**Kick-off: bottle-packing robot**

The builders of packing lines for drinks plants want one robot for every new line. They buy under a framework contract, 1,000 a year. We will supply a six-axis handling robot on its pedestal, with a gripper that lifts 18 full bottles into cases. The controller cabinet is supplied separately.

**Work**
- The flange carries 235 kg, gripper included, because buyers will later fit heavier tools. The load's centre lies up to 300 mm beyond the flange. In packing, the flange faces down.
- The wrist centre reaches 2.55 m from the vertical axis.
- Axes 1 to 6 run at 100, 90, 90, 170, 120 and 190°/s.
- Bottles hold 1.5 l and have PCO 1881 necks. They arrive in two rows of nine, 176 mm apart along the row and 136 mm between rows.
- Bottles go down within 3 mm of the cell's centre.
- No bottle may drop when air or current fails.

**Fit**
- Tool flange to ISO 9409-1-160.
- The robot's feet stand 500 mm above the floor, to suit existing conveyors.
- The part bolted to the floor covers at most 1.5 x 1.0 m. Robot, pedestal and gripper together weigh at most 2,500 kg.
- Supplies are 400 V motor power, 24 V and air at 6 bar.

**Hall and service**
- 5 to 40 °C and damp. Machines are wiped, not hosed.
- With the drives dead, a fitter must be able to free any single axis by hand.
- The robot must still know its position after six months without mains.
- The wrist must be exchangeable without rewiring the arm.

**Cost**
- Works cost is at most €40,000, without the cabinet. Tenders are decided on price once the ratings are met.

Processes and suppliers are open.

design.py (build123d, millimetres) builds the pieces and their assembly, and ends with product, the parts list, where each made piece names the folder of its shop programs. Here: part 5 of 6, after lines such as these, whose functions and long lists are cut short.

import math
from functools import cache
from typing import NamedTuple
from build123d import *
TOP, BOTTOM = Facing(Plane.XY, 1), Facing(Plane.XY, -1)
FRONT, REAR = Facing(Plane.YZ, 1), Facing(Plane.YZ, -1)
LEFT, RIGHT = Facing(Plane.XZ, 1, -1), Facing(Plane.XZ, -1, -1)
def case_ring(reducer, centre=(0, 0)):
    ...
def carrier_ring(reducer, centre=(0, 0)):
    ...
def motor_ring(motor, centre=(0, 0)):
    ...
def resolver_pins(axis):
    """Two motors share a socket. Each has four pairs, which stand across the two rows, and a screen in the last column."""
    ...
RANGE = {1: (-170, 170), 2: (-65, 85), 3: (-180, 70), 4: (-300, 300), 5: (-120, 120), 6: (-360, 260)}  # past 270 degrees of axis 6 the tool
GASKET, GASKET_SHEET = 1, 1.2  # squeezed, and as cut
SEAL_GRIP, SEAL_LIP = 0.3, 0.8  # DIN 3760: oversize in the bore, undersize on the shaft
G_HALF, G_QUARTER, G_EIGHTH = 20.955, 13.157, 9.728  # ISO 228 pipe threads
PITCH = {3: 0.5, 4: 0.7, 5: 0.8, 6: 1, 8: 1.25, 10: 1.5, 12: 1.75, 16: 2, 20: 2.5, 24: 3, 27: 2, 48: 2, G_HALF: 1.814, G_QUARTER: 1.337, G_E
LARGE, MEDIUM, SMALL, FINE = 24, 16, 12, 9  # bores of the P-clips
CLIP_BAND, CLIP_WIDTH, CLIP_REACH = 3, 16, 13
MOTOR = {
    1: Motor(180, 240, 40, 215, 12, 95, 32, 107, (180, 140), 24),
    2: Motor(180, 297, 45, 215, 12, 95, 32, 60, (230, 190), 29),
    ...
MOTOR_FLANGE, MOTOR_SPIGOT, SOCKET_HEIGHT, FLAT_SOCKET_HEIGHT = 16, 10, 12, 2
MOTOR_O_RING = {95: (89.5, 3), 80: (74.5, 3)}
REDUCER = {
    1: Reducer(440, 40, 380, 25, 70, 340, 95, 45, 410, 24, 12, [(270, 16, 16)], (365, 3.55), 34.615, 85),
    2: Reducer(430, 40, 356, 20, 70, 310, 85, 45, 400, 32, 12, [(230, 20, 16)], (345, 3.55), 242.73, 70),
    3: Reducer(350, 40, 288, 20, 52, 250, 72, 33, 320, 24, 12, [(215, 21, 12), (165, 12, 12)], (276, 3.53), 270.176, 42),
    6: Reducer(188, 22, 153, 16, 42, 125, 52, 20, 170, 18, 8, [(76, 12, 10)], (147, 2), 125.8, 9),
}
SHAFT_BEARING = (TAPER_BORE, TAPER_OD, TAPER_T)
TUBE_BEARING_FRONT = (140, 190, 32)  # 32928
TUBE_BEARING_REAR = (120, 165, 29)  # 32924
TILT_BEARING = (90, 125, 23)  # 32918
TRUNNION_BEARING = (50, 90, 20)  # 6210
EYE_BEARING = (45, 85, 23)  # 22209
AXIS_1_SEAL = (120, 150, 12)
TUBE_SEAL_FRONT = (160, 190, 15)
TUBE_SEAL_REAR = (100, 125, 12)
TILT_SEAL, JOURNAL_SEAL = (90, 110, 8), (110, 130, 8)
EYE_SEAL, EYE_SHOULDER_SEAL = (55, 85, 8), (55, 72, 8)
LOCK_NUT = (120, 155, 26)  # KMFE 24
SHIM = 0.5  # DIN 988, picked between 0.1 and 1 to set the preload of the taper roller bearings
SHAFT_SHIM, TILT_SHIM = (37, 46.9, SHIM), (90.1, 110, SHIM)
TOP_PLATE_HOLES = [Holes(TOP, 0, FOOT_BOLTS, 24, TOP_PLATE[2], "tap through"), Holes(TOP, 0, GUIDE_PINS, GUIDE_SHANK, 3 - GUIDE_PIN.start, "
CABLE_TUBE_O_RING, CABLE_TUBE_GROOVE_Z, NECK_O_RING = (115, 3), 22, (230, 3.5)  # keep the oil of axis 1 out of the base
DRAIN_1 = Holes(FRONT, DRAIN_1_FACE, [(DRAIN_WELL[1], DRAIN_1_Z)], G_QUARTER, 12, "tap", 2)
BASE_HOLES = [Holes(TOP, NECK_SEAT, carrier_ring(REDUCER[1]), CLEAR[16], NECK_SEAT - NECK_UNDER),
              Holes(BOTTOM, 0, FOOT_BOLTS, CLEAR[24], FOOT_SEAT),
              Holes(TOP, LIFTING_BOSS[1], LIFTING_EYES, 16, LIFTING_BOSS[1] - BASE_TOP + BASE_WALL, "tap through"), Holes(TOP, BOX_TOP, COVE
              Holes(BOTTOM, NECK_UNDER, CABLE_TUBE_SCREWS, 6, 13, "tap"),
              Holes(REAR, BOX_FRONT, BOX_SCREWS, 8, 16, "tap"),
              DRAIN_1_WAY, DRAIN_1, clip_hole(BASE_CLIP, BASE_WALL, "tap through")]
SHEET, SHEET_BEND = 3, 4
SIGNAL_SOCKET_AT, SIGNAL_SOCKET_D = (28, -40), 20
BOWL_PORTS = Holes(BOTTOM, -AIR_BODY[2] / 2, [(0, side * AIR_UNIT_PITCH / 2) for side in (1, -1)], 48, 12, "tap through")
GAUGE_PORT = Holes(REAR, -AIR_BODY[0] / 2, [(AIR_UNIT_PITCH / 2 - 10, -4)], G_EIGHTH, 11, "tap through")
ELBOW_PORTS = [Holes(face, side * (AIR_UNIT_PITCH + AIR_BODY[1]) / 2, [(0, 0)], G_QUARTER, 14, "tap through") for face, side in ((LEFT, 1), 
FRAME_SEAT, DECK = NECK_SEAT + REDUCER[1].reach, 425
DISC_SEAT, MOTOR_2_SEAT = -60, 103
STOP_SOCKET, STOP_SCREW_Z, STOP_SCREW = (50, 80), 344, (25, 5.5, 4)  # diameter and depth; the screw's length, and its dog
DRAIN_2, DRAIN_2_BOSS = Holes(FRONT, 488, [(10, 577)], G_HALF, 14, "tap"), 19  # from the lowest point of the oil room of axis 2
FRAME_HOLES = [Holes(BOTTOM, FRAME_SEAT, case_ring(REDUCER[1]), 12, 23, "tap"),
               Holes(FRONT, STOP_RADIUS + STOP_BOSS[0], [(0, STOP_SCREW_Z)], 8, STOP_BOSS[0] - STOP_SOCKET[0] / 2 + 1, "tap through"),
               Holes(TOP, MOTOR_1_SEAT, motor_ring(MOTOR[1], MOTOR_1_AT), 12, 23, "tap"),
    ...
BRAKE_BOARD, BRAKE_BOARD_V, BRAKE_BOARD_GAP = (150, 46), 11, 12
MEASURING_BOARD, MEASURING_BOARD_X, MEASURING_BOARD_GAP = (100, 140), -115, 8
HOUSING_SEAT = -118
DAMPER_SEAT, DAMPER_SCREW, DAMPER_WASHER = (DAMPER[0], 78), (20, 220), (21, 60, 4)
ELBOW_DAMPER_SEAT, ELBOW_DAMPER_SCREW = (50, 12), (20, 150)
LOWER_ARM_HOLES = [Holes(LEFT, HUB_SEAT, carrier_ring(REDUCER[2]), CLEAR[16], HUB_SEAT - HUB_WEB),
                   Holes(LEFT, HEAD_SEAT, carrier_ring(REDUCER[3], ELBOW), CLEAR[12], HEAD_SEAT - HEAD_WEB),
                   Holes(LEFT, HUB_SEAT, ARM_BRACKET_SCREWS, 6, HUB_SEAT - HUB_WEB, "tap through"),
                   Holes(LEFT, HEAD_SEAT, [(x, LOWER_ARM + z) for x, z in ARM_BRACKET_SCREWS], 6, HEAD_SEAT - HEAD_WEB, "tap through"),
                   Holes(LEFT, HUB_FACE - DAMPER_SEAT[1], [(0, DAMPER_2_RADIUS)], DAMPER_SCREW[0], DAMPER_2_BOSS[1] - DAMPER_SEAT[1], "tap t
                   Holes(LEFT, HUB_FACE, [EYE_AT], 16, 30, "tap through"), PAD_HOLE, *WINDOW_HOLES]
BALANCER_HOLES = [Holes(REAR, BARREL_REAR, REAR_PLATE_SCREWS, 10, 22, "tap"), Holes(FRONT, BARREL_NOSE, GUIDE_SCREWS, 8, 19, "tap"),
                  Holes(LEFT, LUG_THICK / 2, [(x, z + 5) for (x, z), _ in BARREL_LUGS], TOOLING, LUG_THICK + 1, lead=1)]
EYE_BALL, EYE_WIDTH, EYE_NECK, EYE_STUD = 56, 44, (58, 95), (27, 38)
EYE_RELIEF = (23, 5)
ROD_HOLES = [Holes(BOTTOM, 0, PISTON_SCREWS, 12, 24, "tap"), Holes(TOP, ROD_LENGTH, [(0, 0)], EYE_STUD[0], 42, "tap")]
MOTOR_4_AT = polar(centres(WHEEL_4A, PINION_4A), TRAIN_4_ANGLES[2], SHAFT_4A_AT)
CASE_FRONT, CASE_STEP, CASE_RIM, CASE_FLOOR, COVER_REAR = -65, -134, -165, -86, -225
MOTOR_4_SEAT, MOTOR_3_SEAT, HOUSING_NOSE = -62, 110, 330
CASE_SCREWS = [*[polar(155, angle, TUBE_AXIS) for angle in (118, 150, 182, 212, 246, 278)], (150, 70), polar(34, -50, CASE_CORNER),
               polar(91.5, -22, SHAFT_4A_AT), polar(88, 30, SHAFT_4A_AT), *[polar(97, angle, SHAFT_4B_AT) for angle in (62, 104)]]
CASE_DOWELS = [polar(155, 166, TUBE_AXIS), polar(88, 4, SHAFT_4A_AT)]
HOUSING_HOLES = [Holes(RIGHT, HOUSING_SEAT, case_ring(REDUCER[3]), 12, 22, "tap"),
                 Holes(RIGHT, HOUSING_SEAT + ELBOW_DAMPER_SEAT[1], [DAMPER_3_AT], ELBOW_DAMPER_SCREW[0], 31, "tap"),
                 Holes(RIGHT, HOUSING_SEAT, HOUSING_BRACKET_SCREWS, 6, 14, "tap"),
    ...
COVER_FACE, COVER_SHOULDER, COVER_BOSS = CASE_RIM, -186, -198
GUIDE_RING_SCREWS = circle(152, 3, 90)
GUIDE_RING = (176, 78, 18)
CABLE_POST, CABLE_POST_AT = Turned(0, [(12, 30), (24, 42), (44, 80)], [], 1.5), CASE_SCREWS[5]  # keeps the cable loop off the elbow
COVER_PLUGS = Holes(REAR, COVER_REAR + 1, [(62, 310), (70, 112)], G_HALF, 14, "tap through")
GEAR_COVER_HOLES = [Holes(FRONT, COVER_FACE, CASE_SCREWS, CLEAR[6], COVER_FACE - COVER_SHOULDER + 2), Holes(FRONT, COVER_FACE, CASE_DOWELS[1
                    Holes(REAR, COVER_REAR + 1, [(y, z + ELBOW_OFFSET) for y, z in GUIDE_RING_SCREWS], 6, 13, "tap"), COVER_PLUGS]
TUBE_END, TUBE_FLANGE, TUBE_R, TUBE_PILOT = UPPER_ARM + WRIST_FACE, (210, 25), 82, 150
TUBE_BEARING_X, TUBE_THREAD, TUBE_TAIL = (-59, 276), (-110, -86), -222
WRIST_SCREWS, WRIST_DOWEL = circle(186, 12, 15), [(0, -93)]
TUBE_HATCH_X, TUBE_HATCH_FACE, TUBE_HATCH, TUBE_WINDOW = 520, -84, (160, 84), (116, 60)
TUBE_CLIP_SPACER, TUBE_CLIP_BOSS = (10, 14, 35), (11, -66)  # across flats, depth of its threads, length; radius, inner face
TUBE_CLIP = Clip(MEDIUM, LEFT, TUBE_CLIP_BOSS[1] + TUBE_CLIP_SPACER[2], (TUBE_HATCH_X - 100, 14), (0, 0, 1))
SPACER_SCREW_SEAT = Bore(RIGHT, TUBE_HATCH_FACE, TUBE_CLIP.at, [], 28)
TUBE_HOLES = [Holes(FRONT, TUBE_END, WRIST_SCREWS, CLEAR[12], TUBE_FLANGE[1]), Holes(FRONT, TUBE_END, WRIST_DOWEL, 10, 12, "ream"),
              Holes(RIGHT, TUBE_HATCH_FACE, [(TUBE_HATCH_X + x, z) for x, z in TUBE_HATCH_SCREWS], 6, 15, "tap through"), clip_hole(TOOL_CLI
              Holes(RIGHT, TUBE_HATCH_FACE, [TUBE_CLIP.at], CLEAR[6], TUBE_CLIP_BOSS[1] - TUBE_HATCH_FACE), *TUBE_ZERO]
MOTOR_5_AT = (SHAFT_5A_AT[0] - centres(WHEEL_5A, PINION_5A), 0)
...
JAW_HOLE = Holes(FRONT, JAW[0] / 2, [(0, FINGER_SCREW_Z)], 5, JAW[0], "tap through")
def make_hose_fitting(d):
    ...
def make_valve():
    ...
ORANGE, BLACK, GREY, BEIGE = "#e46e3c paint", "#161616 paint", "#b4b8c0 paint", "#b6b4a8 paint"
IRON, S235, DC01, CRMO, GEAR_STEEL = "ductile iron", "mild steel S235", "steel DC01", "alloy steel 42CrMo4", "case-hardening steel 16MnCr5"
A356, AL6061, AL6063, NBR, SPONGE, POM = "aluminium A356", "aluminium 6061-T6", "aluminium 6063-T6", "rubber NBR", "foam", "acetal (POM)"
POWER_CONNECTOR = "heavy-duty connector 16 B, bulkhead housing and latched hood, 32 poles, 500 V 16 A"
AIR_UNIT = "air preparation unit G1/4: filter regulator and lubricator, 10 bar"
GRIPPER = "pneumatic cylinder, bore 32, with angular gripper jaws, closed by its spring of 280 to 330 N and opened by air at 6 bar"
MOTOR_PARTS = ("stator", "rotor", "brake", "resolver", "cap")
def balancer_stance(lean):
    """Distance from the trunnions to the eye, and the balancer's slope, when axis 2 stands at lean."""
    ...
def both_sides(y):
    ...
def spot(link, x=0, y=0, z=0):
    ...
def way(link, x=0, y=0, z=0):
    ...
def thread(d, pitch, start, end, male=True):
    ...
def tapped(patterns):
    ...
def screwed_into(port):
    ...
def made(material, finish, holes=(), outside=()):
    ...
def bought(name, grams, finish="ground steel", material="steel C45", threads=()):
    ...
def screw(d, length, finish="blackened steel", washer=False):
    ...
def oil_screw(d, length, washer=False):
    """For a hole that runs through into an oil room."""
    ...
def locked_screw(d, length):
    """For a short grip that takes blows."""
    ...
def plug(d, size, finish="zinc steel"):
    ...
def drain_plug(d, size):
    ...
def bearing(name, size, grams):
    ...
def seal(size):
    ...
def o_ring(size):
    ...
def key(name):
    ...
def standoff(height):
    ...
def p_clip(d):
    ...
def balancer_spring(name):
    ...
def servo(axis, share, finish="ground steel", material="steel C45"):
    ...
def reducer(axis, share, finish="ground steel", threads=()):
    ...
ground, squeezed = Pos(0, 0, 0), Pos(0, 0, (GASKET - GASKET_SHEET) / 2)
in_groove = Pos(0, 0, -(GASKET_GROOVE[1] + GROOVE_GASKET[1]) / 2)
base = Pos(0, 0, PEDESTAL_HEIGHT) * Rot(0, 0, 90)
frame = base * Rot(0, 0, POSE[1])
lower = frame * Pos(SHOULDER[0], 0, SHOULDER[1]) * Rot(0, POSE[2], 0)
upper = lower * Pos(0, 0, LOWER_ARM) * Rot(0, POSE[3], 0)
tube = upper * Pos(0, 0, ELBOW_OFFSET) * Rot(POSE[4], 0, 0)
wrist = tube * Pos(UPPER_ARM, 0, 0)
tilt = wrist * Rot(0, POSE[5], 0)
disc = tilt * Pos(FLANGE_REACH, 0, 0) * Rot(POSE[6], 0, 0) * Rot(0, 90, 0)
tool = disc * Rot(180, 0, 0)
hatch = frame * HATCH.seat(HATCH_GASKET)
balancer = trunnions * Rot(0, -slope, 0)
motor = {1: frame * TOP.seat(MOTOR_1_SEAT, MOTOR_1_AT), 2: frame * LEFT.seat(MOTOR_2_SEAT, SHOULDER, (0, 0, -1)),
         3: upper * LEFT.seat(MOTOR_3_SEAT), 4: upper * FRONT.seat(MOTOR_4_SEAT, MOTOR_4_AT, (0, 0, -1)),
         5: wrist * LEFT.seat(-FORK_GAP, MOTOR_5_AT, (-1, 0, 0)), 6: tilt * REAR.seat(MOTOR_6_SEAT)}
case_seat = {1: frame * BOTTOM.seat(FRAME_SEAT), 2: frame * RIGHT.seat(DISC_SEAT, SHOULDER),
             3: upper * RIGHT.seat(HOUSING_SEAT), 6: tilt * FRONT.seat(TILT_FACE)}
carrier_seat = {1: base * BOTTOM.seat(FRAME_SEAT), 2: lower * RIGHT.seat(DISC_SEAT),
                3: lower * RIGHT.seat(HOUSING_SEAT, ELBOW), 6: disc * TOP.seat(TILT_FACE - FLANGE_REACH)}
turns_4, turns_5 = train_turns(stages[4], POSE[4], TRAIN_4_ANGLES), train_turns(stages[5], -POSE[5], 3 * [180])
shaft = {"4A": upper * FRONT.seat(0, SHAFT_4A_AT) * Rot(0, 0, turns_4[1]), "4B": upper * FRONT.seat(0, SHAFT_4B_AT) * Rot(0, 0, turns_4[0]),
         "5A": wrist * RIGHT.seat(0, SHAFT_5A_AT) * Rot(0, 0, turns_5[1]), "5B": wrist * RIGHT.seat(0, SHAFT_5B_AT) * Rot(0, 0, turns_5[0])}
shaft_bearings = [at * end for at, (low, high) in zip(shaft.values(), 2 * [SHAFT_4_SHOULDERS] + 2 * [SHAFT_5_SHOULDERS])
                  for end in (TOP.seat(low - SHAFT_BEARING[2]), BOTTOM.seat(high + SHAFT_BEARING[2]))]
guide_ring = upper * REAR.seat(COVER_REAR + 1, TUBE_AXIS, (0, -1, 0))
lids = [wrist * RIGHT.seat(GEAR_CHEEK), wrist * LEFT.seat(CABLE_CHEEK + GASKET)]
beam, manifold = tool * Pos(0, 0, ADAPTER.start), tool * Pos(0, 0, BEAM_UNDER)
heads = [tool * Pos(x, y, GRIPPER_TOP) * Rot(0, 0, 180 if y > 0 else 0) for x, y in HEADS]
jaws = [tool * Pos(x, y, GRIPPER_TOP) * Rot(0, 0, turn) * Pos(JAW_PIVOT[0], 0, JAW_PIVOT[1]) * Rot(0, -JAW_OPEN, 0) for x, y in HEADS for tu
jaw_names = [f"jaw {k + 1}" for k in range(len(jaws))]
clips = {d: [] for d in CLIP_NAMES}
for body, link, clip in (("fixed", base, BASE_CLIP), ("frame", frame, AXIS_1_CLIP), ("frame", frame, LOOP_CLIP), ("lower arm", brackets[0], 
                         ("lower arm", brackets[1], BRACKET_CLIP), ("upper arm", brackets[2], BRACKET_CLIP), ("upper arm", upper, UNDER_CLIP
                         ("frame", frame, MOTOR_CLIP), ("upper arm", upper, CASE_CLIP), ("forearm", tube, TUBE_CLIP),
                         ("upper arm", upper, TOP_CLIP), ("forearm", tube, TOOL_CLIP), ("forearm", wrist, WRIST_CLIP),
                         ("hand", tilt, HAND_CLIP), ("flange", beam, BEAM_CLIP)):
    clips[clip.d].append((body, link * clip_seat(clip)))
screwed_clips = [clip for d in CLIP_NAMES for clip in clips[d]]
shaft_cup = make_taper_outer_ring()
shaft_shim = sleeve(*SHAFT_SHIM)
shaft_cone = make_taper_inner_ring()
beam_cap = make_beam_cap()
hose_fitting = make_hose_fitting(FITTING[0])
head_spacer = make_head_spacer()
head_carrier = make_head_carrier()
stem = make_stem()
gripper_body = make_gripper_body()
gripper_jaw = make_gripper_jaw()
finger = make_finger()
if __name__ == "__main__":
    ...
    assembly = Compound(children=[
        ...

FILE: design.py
        upper * FRONT.seat(MOTOR_4_SEAT, MOTOR_4_AT) * Rot(0, 0, turns_4[2]) * make_motor_rotor(4),  # Motor 4 rotor-1
        motor[4] * make_motor_brake(4),  # Motor 4 brake-1
        motor[4] * make_motor_resolver(4),  # Motor 4 resolver-1
        motor[4] * make_motor_cap(4),  # Motor 4 cap-1
        motor[4] * Pos(0, 0, -MOTOR_SPIGOT / 2) * make_o_ring(MOTOR_O_RING[MOTOR[4].pilot]),  # Motor 4 O-ring-1
        *[motor[4] * at * make_screw(10, 30) for at in seats(TOP, MOTOR_FLANGE, motor_ring(MOTOR[4]))],  # Motor 4 screw
        shaft["4A"] * make_shaft_4a(),  # Shaft 4A-1
        shaft["4A"] * make_wheel_4a(),  # Wheel 4A-1
        shaft["4A"] * make_key("4A"),  # Key 4A-1
        shaft["4B"] * make_shaft_4b(),  # Shaft 4B-1
        shaft["4B"] * make_wheel_4b(),  # Wheel 4B-1
        shaft["4B"] * make_key("4B"),  # Key 4B-1
        tube * FRONT.seat(0) * make_wheel_4c(),  # Wheel 4C-1
        tube * FRONT.seat(0) * make_key("4C"),  # Key 4C-1
        *[at * shaft_cup for at in shaft_bearings],  # Shaft cup
        *[shaft_bearings[k] * Pos(0, 0, -SHIM) * shaft_shim for k in (0, 2, 5, 7)],  # Shaft shim
        *[at * shaft_cone for at in shaft_bearings],  # Shaft cone
        tube * FRONT.seat(TUBE_BEARING_X[1]) * make_bearing_cup(TUBE_BEARING_FRONT),  # Front cup-1
        tube * FRONT.seat(TUBE_BEARING_X[1]) * make_bearing_cone(TUBE_BEARING_FRONT),  # Front cone-1
        tube * REAR.seat(TUBE_BEARING_X[0]) * make_bearing_cup(TUBE_BEARING_REAR),  # Rear cup-1
        tube * REAR.seat(TUBE_BEARING_X[0]) * make_bearing_cone(TUBE_BEARING_REAR),  # Rear cone-1
        tube * REAR.seat(TUBE_BEARING_X[0] - TUBE_BEARING_REAR[2]) * make_lock_nut(),  # Lock nut-1
        tube * REAR.seat(HOUSING_NOSE) * make_shaft_seal(TUBE_SEAL_FRONT),  # Front seal-1
        tube * FRONT.seat(COVER_REAR + 2) * make_shaft_seal(TUBE_SEAL_REAR),  # Rear seal-1
        *[upper * at * make_dowel(8, 20) for at in seats(REAR, CASE_RIM + 10, CASE_DOWELS)],  # Case dowel
        upper * FRONT.seat(COVER_FACE) * in_groove * make_case_gasket(),  # Case gasket-1
        upper * make_gear_cover(),  # Gear cover-1
        *[upper * at * make_plug(G_HALF) for at in seats(*COVER_PLUGS[:3])],  # Cover plug
        *[upper * at * make_screw(6, 30) for at in seats(REAR, COVER_SHOULDER, CASE_SCREWS[:5] + CASE_SCREWS[6:])],  # Gear cover screw
        upper * REAR.seat(COVER_SHOULDER, CABLE_POST_AT) * make_cable_post(),  # Cable post-1
        upper * REAR.seat(COVER_SHOULDER - CABLE_POST.outer[-1][1], CABLE_POST_AT) * make_screw(6, 110),  # Cable post screw-1
        guide_ring * make_guide_ring(),  # Guide ring-1
        *[guide_ring * at * make_screw(6, 30, True) for at in seats(TOP, GUIDE_RING[2], GUIDE_RING_SCREWS)],  # Guide ring screw
        tube * make_arm_tube(),  # Arm tube-1
        tube * RIGHT.seat(TUBE_HATCH_FACE, (TUBE_HATCH_X, 0)) * make_tube_cover(),  # Tube cover-1
        *[tube * at * make_screw(6, 12) for at in seats(RIGHT, TUBE_HATCH_FACE - SHEET, TUBE_HOLES[2].at)],  # Tube cover screw
        tube * LEFT.seat(TUBE_CLIP_BOSS[1], TUBE_CLIP.at) * make_clip_spacer(),  # Clip spacer-1
        tube * FRONT.seat(TUBE_END - 12, WRIST_DOWEL[0]) * make_dowel(10, 24),  # Wrist dowel-1
        *[tube * at * make_screw(12, 50) for at in seats(REAR, TUBE_NECK, WRIST_SCREWS)],  # Wrist screw
        # axis 5
        wrist * make_wrist_housing(),  # Wrist housing-1
        *[wrist * face.seat(WRIST_DAMPER_SEAT, WRIST_DAMPER_AT) * make_wrist_damper() for face in WRIST_STOPS],  # Wrist damper
        *[wrist * at * make_screw(8, 16) for holes in WRIST_DAMPER_HOLES for at in seats(holes.face, holes.level + WRIST_DAMPER_PLATE[2], holes.at)],  # Wrist damper screw
        motor[5] * make_motor_stator(5),  # Motor 5 stator-1
        motor[5] * make_motor_rotor(5),  # Motor 5 rotor-1
        motor[5] * make_motor_brake(5),  # Motor 5 brake-1
        motor[5] * make_motor_resolver(5),  # Motor 5 resolver-1
        motor[5] * make_motor_cap(5),  # Motor 5 cap-1
        motor[5] * Pos(0, 0, -MOTOR_SPIGOT / 2) * make_o_ring(MOTOR_O_RING[MOTOR[5].pilot]),  # Motor 5 O-ring-1
        *[motor[5] * at * make_screw(10, 35) for at in seats(TOP, MOTOR_FLANGE, motor_ring(MOTOR[5]))],  # Motor 5 screw
        wrist * RIGHT.seat(0, MOTOR_5_AT) * Rot(0, 0, turns_5[2]) * make_pinion_5(),  # Pinion 5-1
        shaft["5A"] * make_shaft_5a(),  # Shaft 5A-1
        shaft["5A"] * make_wheel_5a(),  # Wheel 5A-1
        shaft["5A"] * make_key("5A"),  # Key 5A-1
        shaft["5B"] * make_shaft_5b(),  # Shaft 5B-1
        shaft["5B"] * make_wheel_5b(),  # Wheel 5B-1
        shaft["5B"] * make_key("5B"),  # Key 5B-1
        *[wrist * at * make_shaft_seal(TILT_SEAL) for at in both_sides(TILT_SEAL_SEAT)],  # Tilt seal
        wrist * RIGHT.seat(JOURNAL_SEAL_SEAT + JOURNAL_SEAL[2]) * make_shaft_seal(JOURNAL_SEAL),  # Journal seal-1
        *[wrist * at * make_bearing_cup(TILT_BEARING) for at in both_sides(FORK_GAP)],  # Tilt cup
        *[wrist * at * make_bearing_cone(TILT_BEARING) for at in both_sides(FORK_GAP)],  # Tilt cone
        *[wrist * at * make_dowel(8, 24) for at in seats(RIGHT, GEAR_CHEEK + 12, CHEEK_DOWELS)],  # Cheek dowel
        wrist * LEFT.seat(CABLE_CHEEK) * squeezed * make_cheek_gasket(),  # Cheek gasket-1
        lids[0] * Rot(180, 0, 0) * in_groove * make_gear_lid_gasket(),  # Gear lid gasket-1
        lids[0] * make_gear_lid(),  # Gear lid-1
        *[lids[0] * at * make_screw(8, 30) for at in seats(TOP, GEAR_LID_SCREW_SEAT, GEAR_LID_SCREWS)],  # Gear lid screw
        *[lids[0] * at * make_plug(G_QUARTER) for at in seats(*GEAR_LID_PLUGS[:3])],  # Gear lid plug
        lids[1] * make_cable_lid(),  # Cable lid-1
        *[lids[1] * at * make_screw(6, 20) for at in seats(TOP, LID_SCREW_SEAT, CHEEK_SCREWS)],  # Cable lid screw
        tilt * make_tilt_housing(),  # Tilt housing-1
        tilt * TOP.seat(TILT_PLUG.level, TILT_PLUG.at[0]) * make_plug(G_EIGHTH),  # Tilt plug-1
        tilt * RIGHT.seat(FRICTION_DISC[1] - TILT_HUB_SEAT) * make_friction_disc(),  # Friction disc-1
        tilt * RIGHT.seat(0) * make_tilt_wheel(),  # Tilt wheel-1
        tilt * RIGHT.seat(10 - TILT_HUB_SEAT, TILT_WHEEL_DOWEL[0]) * make_dowel(10, 24),  # Tilt dowel-1
        *[tilt * at * make_screw(12, 80, True) for at in seats(RIGHT, -TILT_WHEEL.inner[0][1], TILT_WHEEL_SCREWS)],  # Tilt wheel screw
        tilt * LEFT.seat(FORK_GAP + TILT_BEARING[2]) * sleeve(*TILT_SHIM),  # Tilt shim-1
        tilt * LEFT.seat(0) * make_tilt_journal(),  # Tilt journal-1
        *[tilt * at * make_screw(8, 65) for at in seats(LEFT, JOURNAL_SCREW_SEAT, TILT_JOURNAL_SCREWS)],  # Journal screw
        tilt * LEFT.seat(LEAD_BUSH_Y) * sleeve(LEAD_BUSH[0], LEAD_BUSH[1] + SEAL_GRIP, LEAD_BUSH[2]),  # Lead bush-1
        # axis 6
        motor[6] * make_motor_stator(6),  # Motor 6 stator-1
        motor[6] * make_motor_rotor(6),  # Motor 6 rotor-1
        motor[6] * make_motor_brake(6),  # Motor 6 brake-1
        motor[6] * make_motor_resolver(6),  # Motor 6 resolver-1
        motor[6] * make_motor_cap(6),  # Motor 6 cap-1
        motor[6] * Pos(0, 0, -MOTOR_SPIGOT / 2) * make_o_ring(MOTOR_O_RING[MOTOR[6].pilot]),  # Motor 6 O-ring-1
        *[motor[6] * at * make_screw(8, 25) for at in seats(TOP, MOTOR_FLANGE, motor_ring(MOTOR[6]))],  # Motor 6 screw
        motor[6] * make_input_gear(6),  # Input gear 6-1
        tilt * REAR.seat(TILT_REAR) * squeezed * make_hood_gasket(),  # Hood gasket-1
        tilt * REAR.seat(TILT_REAR - GASKET) * make_motor_hood(),  # Motor hood-1
        *[tilt * at * make_screw(5, 16) for at in seats(REAR, TILT_REAR - GASKET - MOTOR_CAP_FLANGE, MOTOR_CAP_SCREWS)],  # Hood screw
        case_seat[6] * make_reducer_case(6),  # Reducer 6 case-1
        carrier_seat[6] * make_reducer_carrier(6),  # Reducer 6 carrier-1
        case_seat[6] * Pos(0, 0, -REDUCER[6].pilot_length / 2) * make_reducer_o_ring(6),  # Reducer 6 O-ring-1
        *[case_seat[6] * at * make_screw(8, 40, True) for at in seats(TOP, REDUCER[6].flange, case_ring(REDUCER[6]))],  # Reducer 6 case screw
        *[carrier_seat[6] * at * make_screw(10, 35) for at in seats(TOP, REDUCER[6].reach + DISC_SCREW_SEAT - TURNING_DISC.inner[0][1], carrier_ring(REDUCER[6]))],  # Reducer 6 carrier screw
        disc * make_turning_disc(),  # Turning disc-1
        # gripper
        disc * TOP.seat(-15, TOOL_RING[0]) * make_dowel(12, 28),  # Tool dowel-1
        tool * make_adapter(),  # Adapter-1
        *[beam * at * make_dowel(10, 20) for at in seats(TOP, -BEAM_WALL, ADAPTER_DOWELS)],  # Adapter dowel
        beam * make_beam(),  # Beam-1
        *[beam * Pos(0, 0, -BEAM[2] / 2) * at * beam_cap for at in both_sides(BEAM[1] / 2)],  # Beam cap
        *[beam * at * make_screw(12, 40) for at in seats(BOTTOM, -BEAM_WALL, ADAPTER_SCREWS)],  # Tool screw
        beam * TOP.seat(0, VALVE_AT) * make_valve(),  # Valve-1
        *[beam * at * make_screw(4, 35) for at in seats(TOP, VALVE[2], VALVE_SCREWS)],  # Valve screw
        manifold * make_manifold(),  # Manifold-1
        *[manifold * Pos(0, 0, -MANIFOLD[2] / 2) * at * make_plug(G_EIGHTH) for at in both_sides(MANIFOLD[1] / 2)],  # Manifold plug
        *[manifold * at * hose_fitting for at in seats(BOTTOM, -MANIFOLD[2], MANIFOLD_PORTS)],  # Hose fitting
        manifold * BOTTOM.seat(-MANIFOLD[2], FEED_AT) * make_hose_fitting(FEED_FITTING_D),  # Feed fitting-1
        *[manifold * at * make_screw(6, 25) for at in seats(BOTTOM, -MANIFOLD[2], MANIFOLD_SCREWS)],  # Manifold screw
        *[tool * at * head_spacer for at in seats(BOTTOM, BEAM_UNDER, HEADS)],  # Head spacer
        *[tool * TOP.seat(CARRIER_UNDER, (0, y)) * head_carrier for y in STATIONS],  # Head carrier
        *[tool * at * make_screw(6, 35) for at in seats(BOTTOM, CARRIER_UNDER, CARRIER_SCREWS)],  # Head carrier screw

        *[tool * at * stem for at in seats(TOP, GRIPPER_TOP, STEMS)],  # Stem
        *[tool * at * make_screw(6, 150) for at in seats(TOP, CARRIER_UNDER + CARRIER[2], STEMS)],  # Stem screw
        *[at * gripper_body for at in heads],  # Gripper body
        *[at * gripper_jaw for at in jaws],  # Gripper jaw
        *[at * finger for at in jaws],  # Finger
        *[jaw * FRONT.seat(FINGER[1][0], (0, FINGER_SCREW_Z)) * make_screw(5, 20) for jaw in jaws],  # Finger screw
        # cable clips
        *[at * make_clip(LARGE) for _, at in clips[LARGE]],  # Large clip
        *[at * make_clip(MEDIUM) for _, at in clips[MEDIUM]],  # Medium clip
        *[at * make_clip(SMALL) for _, at in clips[SMALL]],  # Small clip
        *[at * make_clip(FINE) for _, at in clips[FINE]],  # Wrist clip
        *[at * Pos(0, 0, CLIP_BAND) * make_screw(6, 12) for _, at in screwed_clips],  # Clip screw
        tube * RIGHT.seat(SPACER_SCREW_SEAT.level, TUBE_CLIP.at) * make_screw(6, 30),  # Spacer screw-1
    ])

    # name: copies, the body of all or of each, and what it is
    parts_list = {
        "Floor plate": (1, "fixed", made(S235, BLACK)),
        "Floor beam": (2, "fixed", made(S235, BLACK)),
        "Post": (4, "fixed", made(S235, BLACK)),
        "Rail": (2, "fixed", made(S235, BLACK)),
        "Web": (3, "fixed", made(S235, BLACK)),
        "Top plate": (1, "fixed", made(S235, BLACK, TOP_PLATE_HOLES)),
        "Guide pin": (2, "fixed", made(CRMO, "blackened steel")),
        "Base": (1, "fixed", made(IRON, ORANGE, BASE_HOLES)),
        "Axis 1 drain plug": (1, "fixed", drain_plug(DRAIN_1.d, "R1/4")),
        "Foot washer": (4, "fixed", bought("hardened washer 25 x 44 x 4", 32, "zinc steel")),
        "Foot bolt": (4, "fixed", {"bought": "ISO4017 M24x100", "finish": "blackened steel"}),
        "Cable tube": (1, "fixed", made(S235, "zinc steel")),
        "Cable tube O-ring": (1, "fixed", o_ring(CABLE_TUBE_O_RING)),
        "Neck O-ring": (1, "fixed", o_ring(NECK_O_RING)),
        "Cable tube screw": (4, "fixed", screw(6, 16)),
        "Box side": (2, "fixed", made(DC01, GREY)),
        "Side nut": (4, "fixed", {"bought": "CLINCH M6"}),
        "Cover nut": (4, "fixed", {"bought": "CLINCH M6"}),
        "Box screw": (4, "fixed", screw(8, 16)),
        "Box wall": (1, "fixed", made(DC01, GREY)),
        "Plate nut": (12, "fixed", {"bought": "CLINCH M5"}),
        "Air unit nut": (2, "fixed", {"bought": "CLINCH M6"}),
        "Earth nut": (1, "fixed", {"bought": "CLINCH M6"}),
        "Wall screw": (4, "fixed", screw(6, 12, GREY)),
        "Blank plate": (2, "fixed", made(DC01, GREY)),
        "Socket plate": (1, "fixed", made(DC01, GREY)),
        "Connector nut": (4, "fixed", {"bought": "CLINCH M4"}),
        "Plate screw": (12, "fixed", screw(5, 10, GREY)),
        "Power socket": (1, "fixed", bought(POWER_CONNECTOR, 260, "dark grey paint", "aluminium A380")),
        "Power hood": (1, "fixed", bought(POWER_CONNECTOR, 340, "dark grey paint", "aluminium A380")),
        "Socket screw": (4, "fixed", screw(4, 10)),
        "Signal socket": (1, "fixed", bought("M23 signal panel socket, 12 poles, 8 A", 60, "nickel", "brass C360", thread(SIGNAL_SOCKET_D, 1.5, 0, -16))),
        "Socket nut": (1, "fixed", bought("lock nut M20x1.5", 6, "nickel", "brass C360", thread(SIGNAL_SOCKET_D, 1.5, 0, 4, False))),
        "Earth screw": (1, "fixed", screw(6, 10)),
        "Base cover": (1, "fixed", made(DC01, ORANGE)),
        "Base cover screw": (4, "fixed", screw(6, 12, "zinc steel")),
        "Cover post screw": (2, "fixed", screw(8, 16, "zinc steel", washer=True)),
        "Air unit": (1, "fixed", bought(AIR_UNIT, 900, "dark grey paint", "aluminium A380", tapped([BOWL_PORTS, GAUGE_PORT, *ELBOW_PORTS]))),
        "Air bowl": (2, "fixed", bought("screw-in bowl with drain for the air unit", 120, "#b4aaa4 plastic", "PC", screwed_into(BOWL_PORTS))),
        "Air gauge": (1, "fixed", bought("pressure gauge 46 mm, G1/8, 10 bar", 70, "white plastic", "ABS", screwed_into(GAUGE_PORT))),
        "Air elbow": (2, "fixed", bought("long push-in elbow G1/4 for 8 mm hose", 70, "nickel", "brass C360", screwed_into(ELBOW_PORTS[0]))),
        "Air unit screw": (2, "fixed", screw(6, 12)),
        "Reducer 1 case": (1, "frame", reducer(1, 0.35, ORANGE)),
        "Reducer 1 carrier": (1, "fixed", reducer(1, 0.5, threads=tapped([carrier_holes(REDUCER[1])]))),
        "Reducer 1 O-ring": (1, "frame", o_ring(REDUCER[1].o_ring)),
        "Reducer 1 case screw": (24, "frame", screw(12, 60, ORANGE, washer=True)),
        "Reducer 1 carrier screw": (16, "fixed", screw(16, 60, washer=True)),
        "Centre gear": (1, "centre gear", reducer(1, 0.15)),
        "Frame": (1, "frame", made(IRON, ORANGE, FRAME_HOLES)),
        "Axis 1 seal": (1, "frame", seal(AXIS_1_SEAL)),
        "Stop pin": (1, "frame", made(CRMO, ORANGE)),
        "Stop pin screw": (1, "frame", bought(f"set screw with dog point ISO4028 M8x{STOP_SCREW[0]}", 7, "blackened steel", CRMO, thread(8, PITCH[8], 0, STOP_SCREW[2] - STOP_SCREW[0]))),
        "Frame plug": (4, "frame", plug(G_HALF, "G1/2")),
        "Axis 2 drain plug": (1, "frame", drain_plug(DRAIN_2.d, "R1/2")),
        "Motor 1 stator": (1, "frame", servo(1, 0.58, ORANGE, AL6063)),
        "Motor 1 rotor": (1, "rotor 1", servo(1, 0.25)),
        "Motor 1 brake": (1, "frame", servo(1, 0.12, "blackened steel")),
        "Motor 1 resolver": (1, "frame", servo(1, 0.12 / MOTOR[1].kg, "copper")),
        "Motor 1 cap": (1, "frame", servo(1, 0.04, ORANGE, A356)),
        "Motor 1 O-ring": (1, "frame", o_ring(MOTOR_O_RING[MOTOR[1].pilot])),
        "Motor 1 screw": (4, "frame", screw(12, 35, ORANGE)),
        "Loop plate": (1, "frame", made(S235, ORANGE, LOOP_PLATE_HOLES)),
        "Loop plate screw": (2, "frame", screw(8, 20)),
        "Gland gasket": (1, "frame", made(SPONGE, "black rubber")),
        "Gland plate": (1, "frame", made(DC01, ORANGE)),
        "Gland screw": (2, "frame", screw(5, 12, ORANGE)),
        "Grommet": (1, "frame", bought("slit rubber grommet 17 x 44 for 3 mm sheet", 18, "black rubber", NBR)),
        "Hatch gasket": (1, "frame", made(NBR, "black rubber")),
        "Hatch cover": (1, "frame", made(DC01, ORANGE, HATCH_HOLES)),
        "Hatch screw": (8, "frame", screw(6, 12, ORANGE)),
        "Button membrane": (1, "frame", made(NBR, "black rubber")),
        "Button guard": (1, "frame", made(DC01, ORANGE)),
        "Guard screw": (6, "frame", screw(3, 8)),
        "Brake board standoff": (4, "frame", standoff(BRAKE_BOARD_GAP)),
        "Brake board": (1, "frame", made("FR4", "green")),
        "Brake button": (6, "frame", bought("sealed push button for boards, 12 x 12, 24 V 2 A", 3, "black plastic", "PA6")),
        "Brake board screw": (4, "frame", screw(3, 6)),
        "Board tray": (1, "frame", made("galvanised steel DX51D", "zinc steel", TRAY_HOLES)),
        "Tray screw": (2, "frame", screw(3, 6)),
        "Measuring board standoff": (4, "frame", standoff(MEASURING_BOARD_GAP)),
        "Measuring board": (1, "frame", made("FR4", "green")),
        "Measuring board screw": (4, "frame", screw(3, 6)),
        "Battery": (1, "frame", bought("primary battery pack 10.8 V 1.6 Ah, three lithium cells 2/3 AA, with fuse and leads", 50, "black plastic", "ABS")),
        "Battery screw": (2, "frame", screw(3, 6)),
        "Reducer 2 case": (1, "frame", reducer(2, 0.35, ORANGE)),
        "Reducer 2 carrier": (1, "lower arm", reducer(2, 0.63, threads=tapped([carrier_holes(REDUCER[2])]))),
        "Reducer 2 O-ring": (1, "frame", o_ring(REDUCER[2].o_ring)),
        "Reducer 2 case screw": (32, "frame", screw(12, 60, ORANGE, washer=True)),
        "Reducer 2 carrier screw": (20, "lower arm", screw(16, 50, washer=True)),
        "Motor 2 stator": (1, "frame", servo(2, 0.58, ORANGE, AL6063)),
        "Motor 2 rotor": (1, "rotor 2", servo(2, 0.25)),
        "Motor 2 brake": (1, "frame", servo(2, 0.12, "blackened steel")),
        "Motor 2 resolver": (1, "frame", servo(2, 0.12 / MOTOR[2].kg, "copper")),
        "Motor 2 cap": (1, "frame", servo(2, 0.04, ORANGE, A356)),
        "Motor 2 O-ring": (1, "frame", o_ring(MOTOR_O_RING[MOTOR[2].pilot])),
        "Motor 2 screw": (4, "frame", screw(12, 30, ORANGE)),
        "Input gear 2": (1, "rotor 2", reducer(2, 0.02)),
        "Lower arm": (1, "lower arm", made(IRON, ORANGE, LOWER_ARM_HOLES)),
        "Damper post": (1, "lower arm", made(CRMO, ORANGE)),
        "Damper": (1, "lower arm", bought("polyurethane bush 50 x 70 x 44, 90 Shore A", 100, "#e46e3c plastic", "TPE")),
        "Damper washer": (1, "lower arm", bought("large washer ISO7093-1 21 x 60 x 4", 77, ORANGE)),
        "Damper screw": (1, "lower arm", screw(*DAMPER_SCREW)),
        "Elbow damper post": (1, "upper arm", made("steel C45", ORANGE)),
        "Elbow damper": (1, "upper arm", bought("polyurethane bush 40 x 60 x 44, 90 Shore A", 83, "black rubber", "TPE")),
        "Elbow damper washer": (1, "upper arm", bought("heavy washer DIN7349 21 x 44 x 8", 74, ORANGE)),
        "Elbow damper screw": (1, "upper arm", screw(*ELBOW_DAMPER_SCREW, ORANGE)),
        "Cable bracket": (3, ["lower arm", "lower arm", "upper arm"], made(S235, ORANGE, BRACKET_HOLES)),
        "Bracket screw": (6, 4 * ["lower arm"] + 2 * ["upper arm"], screw(6, 16)),
        "Left ear": (1, "frame", made(IRON, ORANGE, ear_features(1)[1])),
        "Right ear": (1, "frame", made(IRON, ORANGE, ear_features(-1)[1])),
        "Ear dowel": (2, "frame", {"bought": "ISO2338 12x30"}),
        "Left ear screw": (2, "frame", screw(20, 100, ORANGE)),
        "Right ear screw": (2, "frame", screw(20, 80, ORANGE)),
        "Trunnion outer ring": (2, "frame", bearing("sealed ball bearing 6210", TRUNNION_BEARING, 230)),
        "Trunnion inner ring": (2, "balancer", bearing("sealed ball bearing 6210", TRUNNION_BEARING, 230)),
        "Balancer housing": (1, "balancer", made(IRON, ORANGE, BALANCER_HOLES)),
        "Rod guide": (1, "balancer", made("steel C45", ORANGE)),
        "Rod bush": (2, "balancer", bought("bronze bush 60 x 70 x 40", 350, "bronze", "sintered bronze")),
        "Rod wiper": (1, "balancer", bought("rod wiper seal 60 x 70 x 7", 10, "black rubber", NBR)),
        "Guide screw": (6, "balancer", screw(8, 30, ORANGE)),
        "Outer spring": (1, "balancer", balancer_spring("outer")),
        "Inner spring": (1, "balancer", balancer_spring("inner")),
        "Rear plate": (1, "balancer", made(S235, ORANGE, REAR_PLATE_HOLES)),
        "Rear plate screw": (12, "balancer", screw(10, 30, ORANGE)),
        "Rear plate plug": (1, "balancer", plug(G_HALF, "G1/2")),
        "Piston": (1, "piston rod", made("steel C45", "blackened steel")),
        "Piston screw": (4, "piston rod", screw(12, 40)),
        "Piston rod": (1, "piston rod", made("hardened shaft steel", "ground steel", ROD_HOLES)),
        "Rod eye": (1, "piston rod", made(CRMO, ORANGE, outside=thread(EYE_STUD[0], 2, -EYE_NECK[1] - EYE_RELIEF[1], -EYE_NECK[1] - EYE_STUD[1]))),
        "Eye outer ring": (1, "piston rod", bearing("spherical roller bearing 22209", EYE_BEARING, 250)),
        "Eye inner ring": (1, "lower arm", bearing("spherical roller bearing 22209", EYE_BEARING, 330)),
        "Eye seal": (1, "piston rod", seal(EYE_SEAL)),
        "Eye shoulder seal": (1, "piston rod", seal(EYE_SHOULDER_SEAL)),
        "Eye spacer": (1, "lower arm", made("steel C45", "blackened steel")),
        "Eye shaft": (1, "lower arm", made(CRMO, "blackened steel")),
        "Eye screw": (1, "lower arm", screw(16, 80)),
        "Reducer 3 case": (1, "upper arm", reducer(3, 0.35, ORANGE)),
        "Reducer 3 carrier": (1, "lower arm", reducer(3, 0.62, threads=tapped([carrier_holes(REDUCER[3])]))),
        "Reducer 3 O-ring": (1, "upper arm", o_ring(REDUCER[3].o_ring)),
        "Reducer 3 case screw": (24, "upper arm", screw(12, 60, ORANGE, washer=True)),
        "Reducer 3 carrier screw": (33, "lower arm", screw(12, 50, washer=True)),
        "Motor 3 stator": (1, "upper arm", servo(3, 0.58, ORANGE, AL6063)),
        "Motor 3 rotor": (1, "rotor 3", servo(3, 0.25)),
        "Motor 3 brake": (1, "upper arm", servo(3, 0.12, "blackened steel")),
        "Motor 3 resolver": (1, "upper arm", servo(3, 0.12 / MOTOR[3].kg, "copper")),
        "Motor 3 cap": (1, "upper arm", servo(3, 0.04, ORANGE, A356)),
        "Motor 3 O-ring": (1, "upper arm", o_ring(MOTOR_O_RING[MOTOR[3].pilot])),
        "Motor 3 screw": (4, "upper arm", screw(10, 35, ORANGE)),
        "Input gear 3": (1, "rotor 3", reducer(3, 0.03)),
        "Arm housing": (1, "upper arm", made(IRON, ORANGE, HOUSING_HOLES)),
        "Housing plug": (2, "upper arm", plug(G_HALF, "G1/2", ORANGE)),
        "Motor 4 stator": (1, "upper arm", servo(4, 0.58, ORANGE, AL6063)),
        "Motor 4 rotor": (1, "rotor 4", servo(4, 0.25)),
        "Motor 4 brake": (1, "upper arm", servo(4, 0.12, "blackened steel")),
        "Motor 4 resolver": (1, "upper arm", servo(4, 0.12 / MOTOR[4].kg, "copper")),
        "Motor 4 cap": (1, "upper arm", servo(4, 0.04, ORANGE, A356)),
        "Motor 4 O-ring": (1, "upper arm", o_ring(MOTOR_O_RING[MOTOR[4].pilot])),
        "Motor 4 screw": (4, "upper arm", screw(10, 30, ORANGE)),
        "Shaft 4A": (1, "shaft 4A", made(GEAR_STEEL, "ground steel")),
        "Wheel 4A": (1, "shaft 4A", made(GEAR_STEEL, "ground steel")),
        "Key 4A": (1, "shaft 4A", key("4A")),
        "Shaft 4B": (1, "shaft 4B", made(GEAR_STEEL, "ground steel")),
        "Wheel 4B": (1, "shaft 4B", made(GEAR_STEEL, "ground steel")),
        "Key 4B": (1, "shaft 4B", key("4B")),
        "Wheel 4C": (1, "forearm", made(GEAR_STEEL, "ground steel", PULLER_HOLES)),
        "Key 4C": (1, "forearm", key("4C")),
        "Shaft cup": (8, 4 * ["upper arm"] + 4 * ["forearm"], bearing("taper roller bearing 30204", SHAFT_BEARING, 40)),
        "Shaft shim": (4, 2 * ["upper arm"] + 2 * ["forearm"], bought("shim washer DIN988 37 x 47 x 0.5", 2.6)),
        "Shaft cone": (8, [f"shaft {name}" for name in shaft for _ in range(2)], bearing("taper roller bearing 30204", SHAFT_BEARING, 80)),
        "Front cup": (1, "upper arm", bearing("taper roller bearing 32928", TUBE_BEARING_FRONT, 900)),
        "Front cone": (1, "forearm", bearing("taper roller bearing 32928", TUBE_BEARING_FRONT, 1600)),
        "Rear cup": (1, "upper arm", bearing("taper roller bearing 32924", TUBE_BEARING_REAR, 650)),
        "Rear cone": (1, "forearm", bearing("taper roller bearing 32924", TUBE_BEARING_REAR, 1150)),
        "Lock nut": (1, "forearm", bought("bearing lock nut KMFE 24, M120x2, with its locking screw", 1400, threads=thread(LOCK_NUT[0], 2, 0, LOCK_NUT[2], False))),
        "Front seal": (1, "upper arm", seal(TUBE_SEAL_FRONT)),
        "Rear seal": (1, "upper arm", seal(TUBE_SEAL_REAR)),
        "Case dowel": (2, "upper arm", {"bought": "ISO2338 8x20"}),
        "Case gasket": (1, "upper arm", made(NBR, "black rubber")),
        "Gear cover": (1, "upper arm", made(A356, ORANGE, GEAR_COVER_HOLES)),
        "Cover plug": (2, "upper arm", plug(G_HALF, "G1/2")),
        "Gear cover screw": (11, "upper arm", screw(6, 30, ORANGE)),
        "Cable post": (1, "upper arm", made(AL6061, ORANGE)),
        "Cable post screw": (1, "upper arm", screw(6, 110, ORANGE)),
        "Guide ring": (1, "upper arm", made(POM, "#d8d8d0 plastic")),
        "Guide ring screw": (3, "upper arm", screw(6, 30, "zinc steel", washer=True)),
        "Arm tube": (1, "forearm", made(IRON, ORANGE, TUBE_HOLES, [{"male": True, "d": LOCK_NUT[0], "pitch": 2, "from": [TUBE_THREAD[0], 0, 0], "to": [TUBE_THREAD[1], 0, 0]}])),
        "Tube cover": (1, "forearm", made(DC01, ORANGE)),
        "Tube cover screw": (2, "forearm", screw(6, 12, ORANGE)),
        "Clip spacer": (1, "forearm", bought("hexagon standoff M6x35, female at both ends", 18, "zinc steel", threads=tapped(SPACER_HOLES))),
        "Wrist dowel": (1, "forearm", {"bought": "ISO2338 10x24"}),
        "Wrist screw": (12, "forearm", screw(12, 50, ORANGE)),
        "Wrist housing": (1, "forearm", made(IRON, ORANGE, WRIST_HOLES)),
        "Wrist damper": (2, "forearm", bought("polyurethane stop buffer 60 x 30 x 22, 90 Shore A, bonded to a steel plate 100 x 30 x 4", 130, "black rubber", "TPE")),
        "Wrist damper screw": (4, "forearm", locked_screw(8, 16)),
        "Motor 5 stator": (1, "forearm", servo(5, 0.58, BLACK, AL6063)),
        "Motor 5 rotor": (1, "rotor 5", servo(5, 0.25)),
        "Motor 5 brake": (1, "forearm", servo(5, 0.12, "blackened steel")),
        "Motor 5 resolver": (1, "forearm", servo(5, 0.12 / MOTOR[5].kg, "copper")),
        "Motor 5 cap": (1, "forearm", servo(5, 0.04, BLACK, A356)),
        "Motor 5 O-ring": (1, "forearm", o_ring(MOTOR_O_RING[MOTOR[5].pilot])),
        "Motor 5 screw": (4, "forearm", oil_screw(10, 35)),
        "Pinion 5": (1, "rotor 5", made(GEAR_STEEL, "ground steel")),
        "Shaft 5A": (1, "shaft 5A", made(GEAR_STEEL, "ground steel")),
        "Wheel 5A": (1, "shaft 5A", made(GEAR_STEEL, "ground steel")),
        "Key 5A": (1, "shaft 5A", key("5A")),
        "Shaft 5B": (1, "shaft 5B", made(GEAR_STEEL, "ground steel")),
        "Wheel 5B": (1, "shaft 5B", made(GEAR_STEEL, "ground steel")),
        "Key 5B": (1, "shaft 5B", key("5B")),
        "Tilt seal": (2, "forearm", seal(TILT_SEAL)),
        "Journal seal": (1, "forearm", seal(JOURNAL_SEAL)),
        "Tilt cup": (2, "forearm", bearing("taper roller bearing 32918", TILT_BEARING, 300)),
        "Tilt cone": (2, "hand", bearing("taper roller bearing 32918", TILT_BEARING, 520)),
        "Cheek dowel": (2, "forearm", {"bought": "ISO2338 8x24"}),
        "Cheek gasket": (1, "forearm", made(NBR, "black rubber")),
        "Gear lid gasket": (1, "forearm", made(NBR, "black rubber")),
        "Gear lid": (1, "forearm", made(A356, ORANGE, GEAR_LID_HOLES)),
        "Gear lid screw": (11, "forearm", screw(8, 30, ORANGE)),
        "Gear lid plug": (2, "forearm", plug(G_QUARTER, "G1/4")),
        "Cable lid": (1, "forearm", made(A356, ORANGE)),
        "Cable lid screw": (11, "forearm", screw(6, 20)),
        "Tilt housing": (1, "hand", made(IRON, ORANGE, TILT_HOLES)),
        "Tilt plug": (1, "hand", plug(G_EIGHTH, "G1/8")),
        "Friction disc": (1, "hand", bought("diamond-coated friction disc 84 x 0.1, with nine holes", 3.4, "nickel")),
        "Tilt wheel": (1, "hand", made(GEAR_STEEL, "ground steel")),
        "Tilt dowel": (1, "hand", {"bought": "ISO2338 10x24"}),
        "Tilt wheel screw": (8, "hand", oil_screw(12, 80, washer=True)),
        "Tilt shim": (1, "hand", bought("shim washer DIN988 90 x 110 x 0.5", 12)),
        "Tilt journal": (1, "hand", made(CRMO, "blackened steel")),
        "Journal screw": (8, "hand", screw(8, 65)),
        "Lead bush": (1, "hand", bought("slit rubber cable bush 9 x 48 x 12", 25, "black rubber", NBR)),
        "Motor 6 stator": (1, "hand", servo(6, 0.58, BLACK, AL6063)),
        "Motor 6 rotor": (1, "rotor 6", servo(6, 0.25)),
        "Motor 6 brake": (1, "hand", servo(6, 0.12, "blackened steel")),
        "Motor 6 resolver": (1, "hand", servo(6, 0.12 / MOTOR[6].kg, "copper")),
        "Motor 6 cap": (1, "hand", servo(6, 0.04, BLACK, A356)),
        "Motor 6 O-ring": (1, "hand", o_ring(MOTOR_O_RING[MOTOR[6].pilot])),
        "Motor 6 screw": (4, "hand", screw(8, 25)),
        "Input gear 6": (1, "rotor 6", reducer(6, 0.02)),
        "Hood gasket": (1, "hand", made(NBR, "black rubber")),
        "Motor hood": (1, "hand", made(A356, ORANGE)),
        "Hood screw": (4, "hand", screw(5, 16)),
        "Reducer 6 case": (1, "hand", reducer(6, 0.35, ORANGE)),
        "Reducer 6 carrier": (1, "flange", reducer(6, 0.63, threads=tapped([carrier_holes(REDUCER[6])]))),
        "Reducer 6 O-ring": (1, "hand", o_ring(REDUCER[6].o_ring)),
        "Reducer 6 case screw": (18, "hand", screw(8, 40, ORANGE, washer=True)),
        "Reducer 6 carrier screw": (12, "flange", screw(10, 35)),
        "Turning disc": (1, "flange", made(CRMO, "zinc steel", TURNING_DISC_HOLES)),
        "Tool dowel": (1, "flange", {"bought": "ISO2338 12x28"}),
        "Adapter": (1, "flange", made(AL6061, "black anodised aluminium")),
        "Adapter dowel": (2, "flange", {"bought": "ISO2338 10x20"}),
        "Beam": (1, "flange", made(S235, BEIGE, BEAM_HOLES)),
        "Beam cap": (2, "flange", made(S235, BEIGE)),
        "Tool screw": (4, "flange", screw(12, 40)),
        "Valve": (1, "flange", bought("pneumatic solenoid valve 3/2, G1/8, 24 V 2 W, vented at rest", 220, "dark grey plastic", AL6061)),
        "Valve screw": (2, "flange", screw(4, 35)),
        "Manifold": (1, "flange", made(AL6063, "aluminium", MANIFOLD_HOLES)),
        "Manifold plug": (2, "flange", plug(G_EIGHTH, "G1/8")),
        "Hose fitting": (18, "flange", bought("straight push-in fitting M5 for 4 mm hose", 4, "nickel", "brass C360", thread(5, PITCH[5], 0, -3.5))),
        "Feed fitting": (1, "flange", bought("straight push-in fitting M5 for 6 mm hose", 8, "nickel", "brass C360", thread(5, PITCH[5], 0, -3.5))),
        "Manifold screw": (4, "flange", screw(6, 25)),
        "Head spacer": (18, "flange", made(AL6063, "black anodised aluminium")),
        "Head carrier": (9, "flange", made(AL6063, "aluminium")),
        "Head carrier screw": (36, "flange", screw(6, 35)),
        "Stem": (36, "flange", made(AL6061, "aluminium")),
        "Stem screw": (36, "flange", screw(6, 150)),
        "Gripper body": (18, "flange", bought(GRIPPER, 560, "aluminium", AL6061, tapped([GRIPPER_HOLES]))),
        "Gripper jaw": (36, jaw_names, bought(GRIPPER, 60, threads=tapped([JAW_HOLE]))),
        "Finger": (36, jaw_names, made(AL6063, "black anodised aluminium")),
        "Finger screw": (36, jaw_names, screw(5, 20)),
        "Large clip": (7, [body for body, _ in clips[LARGE]], p_clip(LARGE)),
        "Medium clip": (3, [body for body, _ in clips[MEDIUM]], p_clip(MEDIUM)),
        "Small clip": (4, [body for body, _ in clips[SMALL]], p_clip(SMALL)),
        "Wrist clip": (1, "forearm", p_clip(FINE)),
        "Clip screw": (15, [body for body, _ in screwed_clips], screw(6, 12)),
        "Spacer screw": (1, "forearm", screw(6, 30, ORANGE)),
    }

    def copies(*names):
        return [copy for name in names for copy in ([f"{name}-{k + 1}" for k in range(parts_list[name][0])] if name in parts_list else [name])]

    bodies = {}
    for name, (count, body, _) in parts_list.items():
        for copy, owner in zip(copies(name), count * [body] if isinstance(body, str) else body):
            bodies.setdefault(owner, []).append(copy)

    def joined(how, host, *names):
        return [[copy, host, how] for copy in copies(*names)]

    def hinge(name, on, moves, at, axis, limits=None):
        return {"name": name, "type": "hinge", "on": on, "moves": moves, "at": at, "axis": axis} | ({"range": limits} if limits else {})

    def put(names, toward=None, travel=60):
        return {"put": copies(*([names] if isinstance(names, str) else names))} | ({"from": toward, "travel": travel} if toward else {})

    def one_by_one(toward, travel, *names):
        return [put(name, toward, travel) for name in names]

    def led_in(name, *moves):
        return {"put": copies(name), "path": list(moves)}

    def built_aside(name, steps, toward, travel):
        return [{"group": name, "steps": steps}, put("@" + name, toward, travel)]

    def fit_motor(axis, *pinion):
        out, down = way(motor[axis], z=1), way(motor[axis], z=-1)
        steps = [put([f"Motor {axis} {part}" for part in MOTOR_PARTS]), *one_by_one(down, 120, f"Motor {axis} O-ring", *pinion)]
        return [*built_aside(f"motor {axis}", steps, out, 300), put(f"Motor {axis} screw", out, 300)]

    def fit_reducer(axis, *more):
        out = way(case_seat[axis], z=1)
        steps = [put([f"Reducer {axis} case", f"Reducer {axis} carrier", *more]), put(f"Reducer {axis} O-ring", way(case_seat[axis], z=-1), 100)]
        return [*built_aside(f"reducer {axis}", steps, out, 150), put(f"Reducer {axis} case screw", out, 100)]

    def pressed_shaft(name, inward):
        first_cone = 2 * list(shaft).index(name) + 1
        return {"group": f"shaft {name}",
                "steps": [put(f"Shaft {name}"), put(f"Key {name}", way(shaft[name], x=1), 20), put(f"Wheel {name}", way(shaft[name], z=inward), 70),
                          *[put(f"Shaft cone-{first_cone + k}", way(shaft[name], z=end), 30) for k, end in enumerate((-1, 1))]]}

    def fit_train(axis, inward, across, toward):
        """Wheels and cones overlap, so the two shafts are meshed on the bench and go in together."""
        return [pressed_shaft(f"{axis}A", inward), pressed_shaft(f"{axis}B", 1),
                *built_aside(f"train {axis}", [put(f"@shaft {axis}A"), put(f"@shaft {axis}B", across)], toward, 160)]

    def fit_clip(d, k):
        at = clips[d][k - 1]
        return one_by_one(way(at[1], z=1), 20, f"{CLIP_NAMES[d]}-{k}", f"Clip screw-{screwed_clips.index(at) + 1}")

    up, down = [0, 0, 1], [0, 0, -1]
    left, right, behind = way(frame, y=1), way(frame, y=-1), way(base, x=-1)
    ahead, back = way(upper, x=1), way(upper, x=-1)
    cable_side, gear_side = way(wrist, y=1), way(wrist, y=-1)
    to_eye, to_tail = way(balancer, x=1), way(balancer, x=-1)
    outward, inward, above, below = way(hatch, z=1), way(hatch, z=-1), way(tool, z=1), way(tool, z=-1)
    axis_line = {1: (spot(frame, z=FRAME_SEAT), up), 2: (spot(lower, y=DISC_SEAT), left), 3: (spot(upper, y=HOUSING_SEAT), left),
                 4: (spot(tube), ahead), 5: (spot(wrist), cable_side), 6: (spot(tilt, x=TILT_FACE), below)}
    side_nuts, cover_nuts = [("Side nut-1", "Side nut-4"), ("Side nut-2", "Side nut-3")], [copies("Cover nut")[:2], copies("Cover nut")[2:]]
    links = ["fixed", "frame", "lower arm", "upper arm", "forearm", "hand", "flange"]

    stances = [balancer_stance(lean) for lean in range(RANGE[2][0], RANGE[2][1] + 1)]

    # Supplies and lines. The drives, the brake contactor and the stop circuit that cuts both are, with the fuses, in the controller's cabinet.
    #   400 V from six servo drives, through the power connector: 10.5 A to motors 1 to 3, 6 A to motors 4 and 5, 3.5 A to motor 6
    #   24 V, 4 A from the brake contactor (RELEASE) or the service supply (+24V), through the brake board to the six brakes;
    #     each button carries one brake, 0.8 A at most
    #   24 V, 0.1 A from a tool output, through the power connector to the gripper's valve
    #   24 V, 0.5 A and RS-422 through the signal socket to the measuring board, which excites and reads the six resolvers
    #     and watches the motors' thermistors in series; 10.8 V, 0.2 mA from its battery while the cabinet is off
    #   protective earth from the cabinet, through the power connector's leading contact, to the earth screw, and by its own core to each motor
    #   the screen of a motor's floor cable is crimped with its earth core; the signal screens meet on the measuring board and go on to the cabinet
    #   air at 6 bar through the air unit and the valve to the manifold and the eighteen grippers
    # Axis 1 twists the harness by 170 degrees over 0.4 m, and axis 4 by 300 over 0.71 m: 425 degrees a metre. So inside the robot the power
    # runs in loose fine-stranded cores under a braid, and the screened signal cables that cross these axes are 4 mm thick; all bear 450 or more.
    def end(copy, by, link, at, out, **more):
        return {"on": copy, "by": by, "at": spot(link, *at), "out": way(link, *out)} | more

    def leaving(at, out):
        return {"by": "open", "at": at, "out": out}

    def held(d, k):
        at = clips[d][k - 1][1]
        return {"by": f"{CLIP_NAMES[d]}-{k}", "at": spot(at, -d / 2 - CLIP_REACH, 0, d / 2 + CLIP_BAND), "along": way(at, y=1)}

    def fork(link, at, along):
        return {"at": spot(link, *at), "along": way(link, *along)}

    def led(link, *points):
        return [spot(link, *point) for point in points]

    def run(start, length, *rest, cover=None):
        return {"via": [start, length, *rest], "cover": cover} if cover else [start, length, *rest]

    def cable(kind, start, finish, cores):
        """A screen is listed after the cores."""
        size = {"d": CABLE_D[kind.split()[0]]} if "screened" in kind else {}
        return {"kind": kind, **size, "from": start, "to": finish, "cores": [[net, str(a), str(b), colour, amps] for net, a, b, colour, amps in cores]}

    def hose(d, start, finish, colour="black"):
        return {"kind": f"PU hose {d}x{HOSE_BORE[d]} {colour}", "d": d, "from": start, "to": finish}

    def motor_cores(axis, before=0):
        phases = [(f"{'UVW'[k]}{axis}", 3 * axis - 2 + k, before + k + 1, colour, MOTOR_AMPS[axis]) for k, colour in enumerate(("black", "brown", "grey"))]
        return [*phases, *[("PE", 24 + axis, before + 4, colour, 0) for colour in ("green-yellow", "screen")]]

    def brake_cores(axis, before=0):
        return [(f"BRAKE{axis}", axis, before + 5, "red", 0.8), ("0V", axis + 8, before + 6, "blue", 0.8)]

    def signal_cores(pins, amps, pin_to_pin=True):
        return [(net, pin, pin if pin_to_pin else k + 1, "screen" if net == "SCREEN" else CORE_COLOURS[k], amps) for k, (pin, net) in enumerate(pins.items())]

    def singles(size, start, finish, cores):
        return [[net, f"{start}.{a}", f"{finish}.{b}", f"{size} {colour}", amps] for net, a, b, colour, amps in cores]

    def thermistor_cores(axis):
        return signal_cores(resolver_pins(axis), 0.03)[6:8]

    def resolver_cable(axis, start, finish):
        """Through axis 4 the thermistor's pair runs beside it."""
        if finish == "wrist signal":
            return cable("3x2x0.14 screened robot cable", start, finish, [core for core in signal_cores(resolver_pins(axis), 0.03) if core not in thermistor_cores(axis)])
        return cable("4x2x0.14 screened robot cable", start, finish, signal_cores(resolver_pins(axis), 0.03, False))

    def motor_wires(socket, axis):
        plug, before = ("wrist power", wrist_pins[axis]) if axis in wrist_pins else (f"motor {axis}", 0)
        return [*singles(f"{MOTOR_WIRE[axis]} mm2 flex 600 V", "power", plug, motor_cores(axis, before)[:4]), *singles("0.25 mm2 flex", "brakes", plug, brake_cores(axis, before)),
                *singles("0.25 mm2 flex", f"resolvers {socket}", "wrist signal", thermistor_cores(axis) if axis in wrist_pins else [])]

    def wrist_wires(axis):
        """Single cores, which bear the twist of axis 5."""
        return [[net, f"wrist power.{wrist_pins[axis] + pin}", f"motor {axis}.{pin}", f"{size} {colour}", amps]
                for size, cores in ((f"{MOTOR_WIRE[axis]} mm2 flex 600 V", motor_cores(axis)[:4]), ("0.25 mm2 flex", brake_cores(axis)))
                for net, _, pin, colour, amps in cores]

    def motor_ends(axes, kinds, height):
        return {f"{name} {axis}": end(f"Motor {axis} {'cap' if axis == 4 else 'stator'}-1", kind, motor[axis], (MOTOR[axis].size / 2 + height, 0, z), (1, 0, 0),
                                      row=way(motor[axis], y=1), keyed="by the length of its branch") | ({"exit": plug_exit[axis]} if axis in plug_exit else {})
                for axis in axes for name, z, kind in zip(("motor", "resolver"), MOTOR[axis].sockets, kinds)}

    def wrist_plugs(other, out):
        """They lie behind the tube's hand hole, so that the wrist comes off with its own harness."""
        return {name: {"by": kind, "mates": f"{other}.{name}", "body": "forearm", "at": spot(tube, TUBE_HATCH_X, -25, z), "out": way(tube, x=out), "row": way(tube, y=1)}
                for name, kind, z in (("wrist power", "Mini-Fit 2x6", -16), ("wrist signal", "Micro-Fit 2x9", 8))}

    wrist_pins = {5: 0, 6: 6}
